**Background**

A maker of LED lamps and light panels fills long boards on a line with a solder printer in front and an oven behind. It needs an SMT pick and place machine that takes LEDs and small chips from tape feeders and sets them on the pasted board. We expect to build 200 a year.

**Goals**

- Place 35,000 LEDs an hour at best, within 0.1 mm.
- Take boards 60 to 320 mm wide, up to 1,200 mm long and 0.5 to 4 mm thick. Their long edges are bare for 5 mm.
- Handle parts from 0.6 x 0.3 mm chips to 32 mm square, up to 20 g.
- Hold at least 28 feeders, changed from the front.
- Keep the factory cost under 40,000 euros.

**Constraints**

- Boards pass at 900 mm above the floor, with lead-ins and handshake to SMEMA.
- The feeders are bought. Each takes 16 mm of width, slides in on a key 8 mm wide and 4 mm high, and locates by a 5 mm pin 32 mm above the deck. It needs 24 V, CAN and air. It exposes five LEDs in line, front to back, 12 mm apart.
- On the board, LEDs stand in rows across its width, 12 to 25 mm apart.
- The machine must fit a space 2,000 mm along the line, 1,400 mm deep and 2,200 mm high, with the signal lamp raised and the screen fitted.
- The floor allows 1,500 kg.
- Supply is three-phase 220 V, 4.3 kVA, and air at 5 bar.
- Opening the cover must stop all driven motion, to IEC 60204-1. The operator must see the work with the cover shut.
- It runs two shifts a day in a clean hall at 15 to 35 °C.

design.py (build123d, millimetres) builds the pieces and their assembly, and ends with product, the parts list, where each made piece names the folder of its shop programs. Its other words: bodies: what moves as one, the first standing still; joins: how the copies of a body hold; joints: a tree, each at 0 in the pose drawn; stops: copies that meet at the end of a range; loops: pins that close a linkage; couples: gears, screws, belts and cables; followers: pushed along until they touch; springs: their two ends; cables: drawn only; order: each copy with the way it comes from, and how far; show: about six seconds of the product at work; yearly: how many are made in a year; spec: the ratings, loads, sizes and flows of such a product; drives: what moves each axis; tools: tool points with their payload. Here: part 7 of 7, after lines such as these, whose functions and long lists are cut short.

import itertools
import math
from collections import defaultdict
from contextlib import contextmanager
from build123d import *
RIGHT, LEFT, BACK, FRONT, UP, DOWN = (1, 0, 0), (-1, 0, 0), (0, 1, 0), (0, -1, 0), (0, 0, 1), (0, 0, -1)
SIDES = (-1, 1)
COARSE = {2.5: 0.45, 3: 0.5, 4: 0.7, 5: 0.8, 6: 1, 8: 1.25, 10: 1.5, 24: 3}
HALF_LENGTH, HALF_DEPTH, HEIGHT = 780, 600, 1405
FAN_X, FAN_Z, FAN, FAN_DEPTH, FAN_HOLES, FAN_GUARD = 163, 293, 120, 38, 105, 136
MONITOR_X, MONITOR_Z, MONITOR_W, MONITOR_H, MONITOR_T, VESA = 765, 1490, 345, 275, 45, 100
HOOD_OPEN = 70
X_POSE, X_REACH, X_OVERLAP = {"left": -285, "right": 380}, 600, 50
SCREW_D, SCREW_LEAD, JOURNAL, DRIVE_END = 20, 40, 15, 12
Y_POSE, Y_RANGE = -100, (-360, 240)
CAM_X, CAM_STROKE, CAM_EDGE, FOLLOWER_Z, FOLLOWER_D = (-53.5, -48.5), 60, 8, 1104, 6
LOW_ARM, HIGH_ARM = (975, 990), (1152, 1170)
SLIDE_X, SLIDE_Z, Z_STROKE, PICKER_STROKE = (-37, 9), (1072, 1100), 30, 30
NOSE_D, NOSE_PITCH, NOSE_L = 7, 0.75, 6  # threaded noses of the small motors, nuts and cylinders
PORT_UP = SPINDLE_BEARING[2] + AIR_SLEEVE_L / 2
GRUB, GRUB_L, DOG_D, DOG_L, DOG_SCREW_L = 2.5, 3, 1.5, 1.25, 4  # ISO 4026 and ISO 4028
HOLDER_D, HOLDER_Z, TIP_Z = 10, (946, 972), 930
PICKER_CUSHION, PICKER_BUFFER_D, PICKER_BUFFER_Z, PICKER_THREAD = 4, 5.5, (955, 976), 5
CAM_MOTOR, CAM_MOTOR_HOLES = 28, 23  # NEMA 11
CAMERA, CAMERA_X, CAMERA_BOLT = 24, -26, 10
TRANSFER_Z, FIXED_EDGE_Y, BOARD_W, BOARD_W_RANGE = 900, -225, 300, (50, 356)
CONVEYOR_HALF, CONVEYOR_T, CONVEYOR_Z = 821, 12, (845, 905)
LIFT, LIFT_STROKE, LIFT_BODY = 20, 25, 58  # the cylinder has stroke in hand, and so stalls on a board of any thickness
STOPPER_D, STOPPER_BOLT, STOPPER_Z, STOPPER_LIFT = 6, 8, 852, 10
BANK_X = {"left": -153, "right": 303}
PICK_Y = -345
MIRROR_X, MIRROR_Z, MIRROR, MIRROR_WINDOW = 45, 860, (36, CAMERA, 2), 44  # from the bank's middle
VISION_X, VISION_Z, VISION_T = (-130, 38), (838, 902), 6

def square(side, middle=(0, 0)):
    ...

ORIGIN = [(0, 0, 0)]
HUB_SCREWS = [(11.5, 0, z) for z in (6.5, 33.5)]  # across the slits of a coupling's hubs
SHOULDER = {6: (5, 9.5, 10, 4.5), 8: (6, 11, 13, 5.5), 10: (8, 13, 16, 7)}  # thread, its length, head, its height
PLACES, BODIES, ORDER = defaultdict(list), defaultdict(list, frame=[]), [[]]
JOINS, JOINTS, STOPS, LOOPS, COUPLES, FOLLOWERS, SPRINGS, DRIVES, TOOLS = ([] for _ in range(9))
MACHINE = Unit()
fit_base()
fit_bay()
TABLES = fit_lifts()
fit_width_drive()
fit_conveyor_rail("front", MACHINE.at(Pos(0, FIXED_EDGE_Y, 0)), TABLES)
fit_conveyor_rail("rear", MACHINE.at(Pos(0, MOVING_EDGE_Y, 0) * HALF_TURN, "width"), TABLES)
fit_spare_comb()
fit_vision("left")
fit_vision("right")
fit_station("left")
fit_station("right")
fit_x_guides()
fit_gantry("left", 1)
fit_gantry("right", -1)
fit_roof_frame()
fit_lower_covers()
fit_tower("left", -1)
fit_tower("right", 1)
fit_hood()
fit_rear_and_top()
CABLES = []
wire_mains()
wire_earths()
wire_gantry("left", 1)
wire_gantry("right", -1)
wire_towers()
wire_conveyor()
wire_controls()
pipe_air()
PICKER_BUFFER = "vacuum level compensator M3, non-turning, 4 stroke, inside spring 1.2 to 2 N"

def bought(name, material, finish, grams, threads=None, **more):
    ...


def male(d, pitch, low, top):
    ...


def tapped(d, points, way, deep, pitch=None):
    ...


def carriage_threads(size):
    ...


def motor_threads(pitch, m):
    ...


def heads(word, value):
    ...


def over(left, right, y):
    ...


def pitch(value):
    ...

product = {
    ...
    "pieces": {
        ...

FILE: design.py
        "Feeder hub": bought("distribution box for sixteen feeders, 24 V 4 A and CAN", "PBT", "black plastic", 70),
        "Mirror": bought("front-surface mirror 36 x 24 x 2", "glass", "chrome", 4.3),
        "Standoff M4x65": bought("hexagon standoff M4 x 65, male and female", "steel", "zinc steel", 20, male(4, COARSE[4], -8, 0) + tapped(4, [(0, 0, 65)], DOWN, 14)),
        "Loop clamp": bought("flat clamp for five 6 mm cables", "PA6", "black plastic", 3),
        "Deck washer": bought("large washer M8, 24 across", "steel", "zinc steel", 6),
        "X rail": bought("profile rail and carriage 20, standard, 1540 long, 17.8 kN", "bearing steel", "ground steel", 3400),
        "X carriage": bought("profile rail and carriage 20, standard, 1540 long, 17.8 kN", "bearing steel", "ground steel", 300, carriage_threads(20)),
        "X limit switch": bought("inductive proximity switch 24 V, NC, block 30 x 10 x 15, 3 mm on aluminium", "PBT", "black plastic", 9),
        "Y limit switch": bought("inductive proximity switch 24 V, NC, flat 30 x 10 x 6, 3 mm on aluminium", "PBT", "black plastic", 4),
        "Gantry sensor": bought("photoelectric distance switch 24 V, NC, 20 to 300 mm, block 30 x 10 x 15", "PBT", "black plastic", 9),
        "X ball screw": bought("ground ball screw and nut 20 x 40, thread 761 long, 6.8 kN", "bearing steel", "bright steel", 1845, male(JOURNAL, 1, 18, 30)),
        "X ball nut": bought("ground ball screw and nut 20 x 40, thread 761 long, 6.8 kN", "bearing steel", "grey steel", 300),
        "Fixed bearing outer ring": bought("angular contact ball bearing 7002, 15 x 32 x 9, matched pair", "bearing steel", "ground steel", 20),
        "Fixed bearing inner ring": bought("angular contact ball bearing 7002, 15 x 32 x 9, matched pair", "bearing steel", "ground steel", 11),
        "Bumper": bought("urethane bumper ring 22 x 36 x 22, 90 Shore A", "rubber", "#d8a020 rubber", 17),
        "Lock nut": bought("self-locking bearing nut M15 x 1", "steel", "blackened steel", 21, tapped(JOURNAL, ORIGIN, UP, 10, 1)),
        "X coupling": bought("bellows coupling 33 x 40, clamping hubs 12 and 16, 13 N m peak", "aluminium", "aluminium", 55, tapped(3, [(x, -0.6, z) for x, _, z in HUB_SCREWS], FRONT, 9)),
        "Floating bearing outer ring": {"bought": "BEARING 6002"},
        "Floating bearing inner ring": {"bought": "BEARING 6002"},
        "Circlip": bought("shaft circlip DIN 471 15 x 1, groove 14.3 x 1.1", "spring steel", "blackened steel", 0.72, flexible=True),
        "X motor": bought("AC servo motor 220 V 750 W, 2.4 N m, 5000 rpm, with 17 bit multi-turn absolute encoder that needs no battery", "aluminium", "black paint", 2500),
        "X motor shaft": bought("AC servo motor 220 V 750 W, 2.4 N m, 5000 rpm, with 17 bit multi-turn absolute encoder that needs no battery", "steel", "ground steel", 220),
        "Y ball screw": bought("ground ball screw and nut 20 x 40, thread 705 long, 6.8 kN", "bearing steel", "bright steel", 1710, male(JOURNAL, 1, 18, 30)),
        "Y ball nut": bought("ground ball screw and nut 20 x 40, thread 705 long, 6.8 kN", "bearing steel", "grey steel", 300),
        "Y coupling": bought("bellows coupling 33 x 40, clamping hubs 12 and 14, 13 N m peak", "aluminium", "aluminium", 55, tapped(3, [(x, -0.6, z) for x, _, z in HUB_SCREWS], FRONT, 9)),
        "Y rail": bought("profile rail and carriage 15, standard, 850 long, 11.4 kN", "bearing steel", "ground steel", 1235),
        "Y carriage": bought("profile rail and carriage 15, standard, 850 long, 11.4 kN", "bearing steel", "ground steel", 180, carriage_threads(15)),
        "Cam rail": bought("profile rail and carriage miniature 9, short, 135 long, 1.2 kN", "bearing steel", "ground steel", 47),
        "Cam carriage": bought("profile rail and carriage miniature 9, short, 135 long, 1.2 kN", "bearing steel", "ground steel", 11, carriage_threads(9)),
        "Pitch rail": bought("profile rail and carriage miniature 9, short, 175 long, 1.2 kN", "bearing steel", "ground steel", 60),
        "Pitch carriage": bought("profile rail and carriage miniature 9, short, 175 long, 1.2 kN", "bearing steel", "ground steel", 11, carriage_threads(9)),
        "Pitch nut": bought("servo motor 28 mm, 48 V 30 W, 0.095 N m, with encoder and ball screw 6 x 10", "bearing steel", "grey steel", 13, male(10, 1, -NOSE_L, 0)),
        "Cam follower": bought("miniature cam follower 6 x 4, stud M3", "bearing steel", "ground steel", 1.3, male(3, 0.5, -5, 0)),
        "Spindle bush": bought("sintered bush 4 x 8 x 12", "sintered bronze", "bronze", 3),
        "Stop sleeve": bought("urethane tube 4 x 7.5, 52 long, 95 Shore A", "TPU", "black plastic", 2),
        "Ball bush": bought("linear ball bush 4 x 8 x 12, standard, 88 N", "bearing steel", "ground steel", 2),
        "Spindle bearing outer ring": bought("sealed ball bearing MR84, 4 x 8 x 3", "bearing steel", "ground steel", 0.4),
        "Spindle bearing inner ring": bought("sealed ball bearing MR84, 4 x 8 x 3", "bearing steel", "ground steel", 0.2),
        "Air nipple": bought("barbed elbow M3 for 2 mm tube", "brass", "nickel", 1, male(3, 0.5, -3, 0)),
        "Z nut": bought("servo motor 16 mm, 48 V 12 W, 0.008 N m, with encoder and ball screw 4 x 4", "bearing steel", "grey steel", 6, male(NOSE_D, NOSE_PITCH, -NOSE_L, 0)),
        "R motor": bought("servo gear motor 10 mm, 48 V 4 W, with preloaded zero-backlash gearhead 16:1, 0.02 N m, D shaft and encoder", "steel", "grey steel", 17, male(NOSE_D, NOSE_PITCH, -NOSE_L, 0)),
        "R motor shaft": bought("servo gear motor 10 mm, 48 V 4 W, with preloaded zero-backlash gearhead 16:1, 0.02 N m, D shaft and encoder", "stainless steel", "ground steel", 1.3),
        "Guide rod": bought("hardened ground shaft 4 h6 x 195", "bearing steel", "ground steel", 19),
        "Z motor": bought("servo motor 16 mm, 48 V 12 W, 0.008 N m, with encoder and ball screw 4 x 4", "steel", "black paint", 45, male(NOSE_D, NOSE_PITCH, -NOSE_L, 0)),
        "Z screw": bought("servo motor 16 mm, 48 V 12 W, 0.008 N m, with encoder and ball screw 4 x 4", "bearing steel", "bright steel", 15),
        "Ceramic tip": bought("antistatic zirconia pick-up tip 0.6 / 0.28, shank 2.5 x 7", "ceramic", "black ceramic", 0.1),
        "Ring magnet": bought("neodymium ring magnet 7 x 3.5 x 2", "NdFeB", "nickel", 0.5),
        "Picker cylinder": bought("pin air cylinder 6 x 30, spring return, hollow non-turning rod with vacuum port, 10 N at 5 bar, with end sensor", "stainless steel", "stainless steel", 12, male(NOSE_D, NOSE_PITCH, -NOSE_L, 0)),
        "Picker rod": bought("pin air cylinder 6 x 30, spring return, hollow non-turning rod with vacuum port, 10 N at 5 bar, with end sensor", "stainless steel", "blackened steel", 4, male(3, COARSE[3], PICKER_BUFFER_Z[1] - PICKER_THREAD - LOW_ARM[1], PICKER_BUFFER_Z[1] - LOW_ARM[1])),
        "Picker buffer": bought(PICKER_BUFFER, "brass", "blackened steel", 3, tapped(3, [(0, 0, PICKER_BUFFER_Z[1])], DOWN, PICKER_THREAD)),
        "Picker plunger": bought(PICKER_BUFFER, "stainless steel", "blackened steel", 0.9),
        "Dog screw": bought("dog point set screw M2.5 x 4, ISO 4028, with thread-locking patch", "steel 45H", "black steel", 0.1, male(GRUB, COARSE[GRUB], DOG_L - DOG_SCREW_L, 0)),
        "Set screw M2.5x3": bought("flat point set screw M2.5 x 3, ISO 4026, with thread-locking patch", "steel 45H", "black steel", 0.1, male(GRUB, COARSE[GRUB], -GRUB_L, 0)),
        "Vacuum ejector": bought("vacuum ejector 10 wide with supply, blow-off, changeover and picker valves 24 V 0.5 W, filter and sensor", "PBT", "light grey plastic", 32),
        "Mark camera": bought("board mark camera 24 V 3 W with lens and ring light", "aluminium", "black paint", 65, [t for s in SIDES for t in tapped(3, [(s * CAMERA / 2, 0, u * CAMERA_BOLT) for u in SIDES], (-s, 0, 0), 6)]),
        "Part camera": bought("part camera 24 V 3 W with lens and strobe light", "aluminium", "black paint", 65, [t for s in SIDES for t in tapped(3, [(s * CAMERA / 2, 0, u * CAMERA_BOLT) for u in SIDES], (-s, 0, 0), 6)]),
        "Pitch motor": bought("servo motor 28 mm, 48 V 30 W, 0.095 N m, with encoder and ball screw 6 x 10", "steel", "grey paint", 140, motor_threads(CAM_MOTOR_HOLES, 2.5)),
        "Pitch screw": bought("servo motor 28 mm, 48 V 30 W, 0.095 N m, with encoder and ball screw 6 x 10", "bearing steel", "bright steel", 38),
        "Head amplifier": bought("eleven-axis servo amplifier 48 V, 1.5 A an axis, 4 A peak, with camera hub", "aluminium", "grey paint", 220),
        "Air manifold": bought("push-in air manifold, one 6 mm inlet, five 4 mm outlets", "PBT", "light grey plastic", 18),
        "Clamp riser": bought("spacer block 24 high for the flat cable clamp", "PA6", "black plastic", 9),
        "Y motor": bought("AC servo motor 220 V 400 W, 1.27 N m, 5000 rpm, with 17 bit multi-turn absolute encoder that needs no battery", "aluminium", "black paint", 1200),
        "Y motor shaft": bought("AC servo motor 220 V 400 W, 1.27 N m, 5000 rpm, with 17 bit multi-turn absolute encoder that needs no battery", "steel", "ground steel", 145),
        "Cable bush": bought("push-in cable grommet for a 12 hole, 40 long", "rubber", "black rubber", 3),
        "Cover stud": bought("earth weld stud M4 x 10 on a flange of 14, with ring terminal, toothed washer and nut", "mild steel S235", "steel", 3),
        "Recessed pull": bought("push-in recessed pull 102 x 37", "ABS", "black plastic", 14),
        "Fan": bought("axial fan 120 x 120 x 38, 24 V 7 W, 190 m3/h", "PBT", "black plastic", 250, tapped(4, [(*p, 0) for p in square(FAN_HOLES)], DOWN, 14)),
        "Filter mat": bought("open-cell filter mat 118 x 4", "foam", "#262724 foam", 1.5),
        "Fan guard": bought("filter guard for a 120 fan", "ABS", "#1e1f1c plastic", 60),
        "Panel washer": bought("large washer M6, 22 across", "steel", "zinc steel", 4),
        "Isolator plate": bought("main isolator, 3-pole 32 A, lockable, 22 mm fixing", "PA6", "#b89a20 plastic", 30, male(22, 1.5, -13, 0)),
        "Isolator knob": bought("main isolator, 3-pole 32 A, lockable, 22 mm fixing", "PA6", "#8a1414 plastic", 30),
        "Isolator contacts": bought("main isolator, 3-pole 32 A, lockable, 22 mm fixing", "PA6", "grey plastic", 130, tapped(22, ORIGIN, DOWN, 12, 1.5)),
        "Key switch bezel": bought("key selector switch 22 mm, 2 positions, 2 NO", "zinc", "black plastic", 30, male(22, 1.5, -13, 0)),
        "Key": bought("key selector switch 22 mm, 2 positions, 2 NO", "brass", "nickel", 15),
        "Key switch contacts": bought("key selector switch 22 mm, 2 positions, 2 NO", "PA6", "grey plastic", 20, tapped(22, ORIGIN, DOWN, 12, 1.5)),
        "USB socket": bought("push-in panel USB A socket", "PBT", "black plastic", 5),
        "Teach socket": bought("panel socket M12, 8 pins, for the teaching box", "brass", "blackened steel", 10, male(12, 1, -16, 0)),
        "Socket nut": bought("panel socket M12, 8 pins, for the teaching box", "brass", "nickel", 2, tapped(12, ORIGIN, UP, 3, 1)),
        "Yellow disc": bought("yellow backing disc 60 for a 22 mm stop button", "ABS", "#e0a818 plastic", 2.5),
        "Stop button body": bought("emergency stop button 22 mm, 40 mm head, twist release, 2 NC", "pa6", "black plastic", 14, male(22, 1.5, -13, -0.5)),
        "Stop button head": bought("emergency stop button 22 mm, 40 mm head, twist release, 2 NC", "pa6", "#b01c20 plastic", 14),
        "Stop button nut": bought("emergency stop button 22 mm, 40 mm head, twist release, 2 NC", "pa6", "grey plastic", 4, tapped(22, [(0, 0, -2)], DOWN, 6, 1.5)),
        "Stop button contacts": bought("emergency stop button 22 mm, 40 mm head, twist release, 2 NC", "pa6", "grey plastic", 28),
        "Push button body": bought("industrial push button 22 mm, momentary, flush, 1 NO, lit 24 V", "pa66", "#d8dcd8 plastic", 12, male(22, 1.5, -14, -1)),
        "Blue button": bought("industrial push button 22 mm, momentary, flush, 1 NO, lit 24 V", "pc", "#1848a8 plastic", 2.5),
        "Push button nut": bought("industrial push button 22 mm, momentary, flush, 1 NO, lit 24 V", "pa66", "grey plastic", 3, tapped(22, [(0, 0, -2)], DOWN, 5, 1.5)),
        "Push button contacts": bought("industrial push button 22 mm, momentary, flush, 1 NO, lit 24 V", "pa66", "grey plastic", 30),
        "Green button": bought("industrial push button 22 mm, momentary, flush, 1 NO, lit 24 V", "pc", "#14602c plastic", 2.5),
        "White button": bought("industrial push button 22 mm, momentary, flush, 1 NO, lit 24 V", "pc", "#c4c8bc plastic", 2.5),
        "Grommet": bought("rubber grommet for a 26 hole", "rubber", "black rubber", 4),
        "Hood switch": bought("coded RFID safety switch 24 V, two channels, side sensing, assured range 8 mm", "PBT", "yellow plastic", 30),
        "Hood switch tag": bought("coded tag for the RFID safety switch, 14 x 14 x 2", "PBT", "yellow plastic", 0.6),
        "Hood catch": bought("magnetic catch 60 x 25 x 10, 50 N on painted 1.5 mm steel sheet", "steel", "zinc steel", 100),
        "Shoulder screw 10x10": bought("shoulder screw 10 x 10, M8, 12.9, with thread-locking patch", "alloy steel 12.9", "blackened steel", 21, male(8, COARSE[8], -SHOULDER[10][1], 0)),
        "Gas spring tube": bought("gas strut 10/22 with eye ends, oil-damped both ways to 50 mm/s, 100 stroke, 271 long, 1000 N", "mild steel S235", "black paint", 140),
        "Gas spring rod": bought("gas strut 10/22 with eye ends, oil-damped both ways to 50 mm/s, 100 stroke, 271 long, 1000 N", "steel C35", "chrome", 108),
        "Shoulder screw 8x12": bought("shoulder screw 8 x 12, M6, 12.9, with thread-locking patch", "alloy steel 12.9", "blackened steel", 12, male(6, COARSE[6], -SHOULDER[8][1], 0)),
        "Rib tape": bought("double-sided acrylic foam tape 20 x 1", "foam", "black foam", 12),
        "Bar tape": bought("double-sided acrylic foam tape 30 x 1", "foam", "black foam", 24),
        "Monitor": bought("industrial LCD monitor 15 inch, 24 V 25 W, VESA 100", "ABS", "#c4c0ac plastic", 3000, tapped(4, [(*p, -MONITOR_T) for p in square(VESA)], UP, 10)),
        "Monitor screen": bought("industrial LCD monitor 15 inch, 24 V 25 W, VESA 100", "glass", "#26282a plastic", 350),
        "Lamp foot": bought("signal tower 56 mm, three colours with buzzer, 24 V 5 W, on a folding pole with torque hinge", "zinc", "#2c4a40 paint", 110),
        "Lamp pole": bought("signal tower 56 mm, three colours with buzzer, 24 V 5 W, on a folding pole with torque hinge", "aluminium", "aluminium", 70),
        "Lamp base": bought("signal tower 56 mm, three colours with buzzer, 24 V 5 W, on a folding pole with torque hinge", "PC", "#d4d4cc plastic", 90),
        "Lamp green": bought("signal tower 56 mm, three colours with buzzer, 24 V 5 W, on a folding pole with torque hinge", "PC", "#1c7a3c plastic", 50),
        "Lamp amber": bought("signal tower 56 mm, three colours with buzzer, 24 V 5 W, on a folding pole with torque hinge", "PC", "#e08a30 plastic", 50),
        "Lamp red": bought("signal tower 56 mm, three colours with buzzer, 24 V 5 W, on a folding pole with torque hinge", "PC", "#b02430 plastic", 50),
        "Lamp cap": bought("signal tower 56 mm, three colours with buzzer, 24 V 5 W, on a folding pole with torque hinge", "PC", "#d4d4cc plastic", 50),
        "Button screw M3x10": {"bought": "ISO7380 M3x10"},
        "Button screw M3x6": {"bought": "ISO7380 M3x6"},
        "Button screw M3x8": {"bought": "ISO7380 M3x8"},
        "Button screw M4x10": {"bought": "ISO7380 M4x10"},
        "Button screw M4x12": {"bought": "ISO7380 M4x12"},
        "Button screw M4x8": {"bought": "ISO7380 M4x8"},
        "Button screw M5x10": {"bought": "ISO7380 M5x10"},
        "Button screw M5x8": {"bought": "ISO7380 M5x8"},
        "Button screw M6x12": {"bought": "ISO7380 M6x12"},
        "Button screw M8x12": {"bought": "ISO7380 M8x12"},
        "Cap screw M2.5x10": {"bought": "ISO4762 M2.5x10"},
        "Cap screw M3x12": {"bought": "ISO4762 M3x12"},
        "Cap screw M3x16": {"bought": "ISO4762 M3x16"},
        "Cap screw M3x20": {"bought": "ISO4762 M3x20"},
        "Cap screw M3x25": {"bought": "ISO4762 M3x25"},
        "Cap screw M3x35": {"bought": "ISO4762 M3x35"},
        "Cap screw M3x40": {"bought": "ISO4762 M3x40"},
        "Cap screw M3x8": {"bought": "ISO4762 M3x8"},
        "Cap screw M4x12": {"bought": "ISO4762 M4x12"},
        "Cap screw M4x16": {"bought": "ISO4762 M4x16"},
        "Cap screw M4x20": {"bought": "ISO4762 M4x20"},
        "Cap screw M4x25": {"bought": "ISO4762 M4x25"},
        "Cap screw M4x50": {"bought": "ISO4762 M4x50"},
        "Cap screw M5x12": {"bought": "ISO4762 M5x12"},
        "Cap screw M5x16": {"bought": "ISO4762 M5x16"},
        "Cap screw M5x20": {"bought": "ISO4762 M5x20"},
        "Cap screw M5x35": {"bought": "ISO4762 M5x35"},
        "Cap screw M5x50": {"bought": "ISO4762 M5x50"},
        "Cap screw M5x65": {"bought": "ISO4762 M5x65"},
        "Cap screw M5x70": {"bought": "ISO4762 M5x70"},
        "Cap screw M5x8": {"bought": "ISO4762 M5x8"},
        "Cap screw M6x20": {"bought": "ISO4762 M6x20"},
        "Cap screw M6x25": {"bought": "ISO4762 M6x25"},
        "Cap screw M6x60": {"bought": "ISO4762 M6x60"},
        "Cap screw M8x20": {"bought": "ISO4762 M8x20"},
        "Cap screw M8x25": {"bought": "ISO4762 M8x25"},
        "Cap screw M8x35": {"bought": "ISO4762 M8x35"},
        "Cap screw M8x50": {"bought": "ISO4762 M8x50"},
        "Cap screw M8x60": {"bought": "ISO4762 M8x60"},
        "Countersunk screw M4x30": {"bought": "ISO10642 M4x30"},
        "Countersunk screw M3x10": {"bought": "ISO10642 M3x10"},
        "Countersunk screw M8x25": {"bought": "ISO10642 M8x25"},
        "Nut M24": {"bought": "ISO4032 M24"},
        "Nut M3": {"bought": "ISO4032 M3"},
        "Nut M4": {"bought": "ISO4032 M4"},
        "Nut M5": {"bought": "ISO4032 M5"},
        "Nut M6": {"bought": "ISO4032 M6"},
        "Set screw M3x6": {"bought": "ISO4026 M3x6"},
    },
    "bodies": dict(BODIES),
    "joins": JOINS,  # every screw and threaded nose of gantries, heads and conveyor is set with thread lock
    "joints": JOINTS,
    "stops": STOPS,
    "loops": LOOPS,
    "couples": COUPLES,
    "followers": FOLLOWERS,
    "springs": SPRINGS,
    "drives": DRIVES,
    "tools": TOOLS,
    # Supply rails
    #   220 V, three phases, 11.3 A: gland under the tray, isolator, 16 A breaker, filter, 4.3 kVA transformer; 4 x 2.5 mm2
    #   220 V for the drives, 10 A: transformer, 10 A breaker with residual current trip, two contactors in series, then fuses of 6 A for each X amplifier and 4 A for each Y amplifier and the 48 V supply; 4 x 1.5 mm2
    #   220 V for the controls, 3 A: transformer, 6 A breaker, computer and 24 V supply; 3 x 1 mm2
    #   48 V, 12.5 A: 48 V supply, fuse block, then the two head amplifiers and the stepper driver, each on a 5 A fuse; 2 x 1 mm2 in the black head cable, with 24 V
    #   24 V, 14.6 A: 24 V supply, fuse block, then safety relay with contactor coils, I/O boards, valves, sensors, feeder hubs by way of the feeder relay, fans, monitor and lamp, each on a fuse of 1 to 4 A
    #   5 V, 0.1 A: the regulator of each I/O board
    #   earth: inlet, earth bar, then filter, transformer core and secondary star point, tray, frame, and a stud on each cover that carries or hides a live part; roof and vent panels have bare metal under their screws
    #   air, 5 bar, 400 Nl/min: gland under the tray, service unit with its shut-off valve, dump valve, valve manifold, then lifts, stoppers, both head manifolds, and the feeder valves with their supply rails
    #   CAN, five channels of the computer, each ended by 120 ohm there and at its one last node: amplifiers, stepper driver and the bay's I/O board; each head's amplifier and I/O board, in its grey cable; each feeder hub
    # Motors and encoders
    #   X, two, 4 A, 12 A peak: X amplifiers; orange power and green encoder cable up through the bed
    #   Y, two, 2.6 A, 8 A peak: Y amplifiers; orange power and green encoder cable through the X loop
    #   pitch, two, 0.9 A; Z, ten, 0.4 A; R, ten, 0.15 A: head amplifier; an orange power and a green encoder lead each, for Z and R four-way flat flex, drawn round
    #   belts, two, and width, 1.7 A: stepper driver; one orange cable each, for motor and encoder; the rear belt's rolls with its rail
    #   no axis has a brake: the amplifiers stop X and Y at peak torque, or dynamically if the mains fail, springs lift Z and pull the stoppers back, and the tables sink by their weight
    #   X and Y keep their place in multi-turn encoders; pitch, Z and width find zero against their stops at low current; R needs none, as the nozzles are round
    # Valves, sensors and switches
    #   ejector, blow-off and picker valves, vacuum sensor and picker sensor of each module: channels 1 to 5 of the head's I/O board; one flat lead each
    #   mark cameras: hub of the head amplifier, then the grey cable through both loops to the computer; their lights: the lights plug of the head's I/O board; part cameras with their strobes: computer, one grey cable each
    #   limit switches, two an axis, and gantry sensors: spare cores of the X and Y encoder cables; an amplifier brakes when its switch opens, and both X amplifiers when a gantry sensor sees the other gantry too near
    #   slow-down switches, two on each X axis: the same way; from there to the limit switch the amplifier holds the speed under its stopping ramp, whatever the computer asks
    #   lift and stopper valves, lift sensors: channel 1 of the bay's I/O board; board sensors: channels 2 and 3; feeder valves: 4; pressure switch: 5; lamp: its lights plug; stopper sensors: stepper driver
    #   emergency stop and hood switch, two channels each, with ready and reset: safety relay, stop category 1 of IEC 60204-1
    #   its instant outputs open the quick-stop inputs of the X and Y amplifiers, one grey lead each, and drop the dump valve, which vents every cylinder, and the feeder relay, which cuts the feeders' 24 V; its delayed outputs drop both contactors, and so cut every motor
    #   nothing bridges the hood switch: with the hood open the gantries are pushed by hand; the key switch only unlocks the settings in the computer
    #   start, stop and feeder change buttons, sockets, the monitor's signal and the two handshake sockets for the line: computer; fans, two, 0.3 A each, and monitor, 1 A: straight from the fuse block
    "cables": CABLES,
    "order": ORDER[0],
    "show": [
        {"move": {"hood": HOOD_OPEN}, "seconds": 1},
        {"move": {"hood": 0, "isolator": 90}, "seconds": 1},
        {"move": {"width": BOARD_W_RANGE[1] - BOARD_W}, "seconds": 1},
        {"move": {"front belt": 720, "rear belt": 720, "middle stopper": STOPPER_LIFT, "end stopper": STOPPER_LIFT}, "seconds": 0.6},
        {"move": {"left lift": LIFT, "right lift": LIFT, **over(*BANK_X.values(), PICK_Y), **pitch(CAM_STROKE)}, "seconds": 1},
        {"move": heads("z", -Z_STROKE), "seconds": 0.3},
        {"move": heads("z", 0), "seconds": 0.3},
        {"move": over(*[x + MIRROR_X for x in BANK_X.values()], FIXED_EDGE_Y - CONVEYOR_T - VISION_T - CAMERA / 2), "seconds": 0.3},
        {"move": {**over(-520, 110, -20), **pitch(0), **heads("r", 90)}, "seconds": 1},
        {"move": heads("z", 6 - Z_STROKE), "seconds": 0.3},
        {"move": heads("z", 0), "seconds": 0.3},
        {"move": {**over(-110, 520, -140), **heads("r", 0)}, "seconds": 0.8},
        {"move": heads("picker", -PICKER_STROKE), "seconds": 0.3},
        {"move": heads("picker", 0), "seconds": 0.3},
        {"move": {**over(*X_POSE.values(), Y_POSE), "left lift": 0, "right lift": 0, "middle stopper": 0, "end stopper": 0}, "seconds": 1},
    ],
    "spec": {"size": [None, 2 * HALF_DEPTH, None], "grams": 1250000, "volts": 220, "watts": 4300,
             "flows": [{"of": "air", "bar": 0.8, "in": [X_POSE["left"], Y_POSE, TIP_Z + 1], "out": [X_POSE["left"] + SLIDE_X[1] + 3.5, Y_POSE, SLIDE_Z[0] + PORT_UP + 6], "open": {"left r 3": 90}, "bore": 1}]},
}
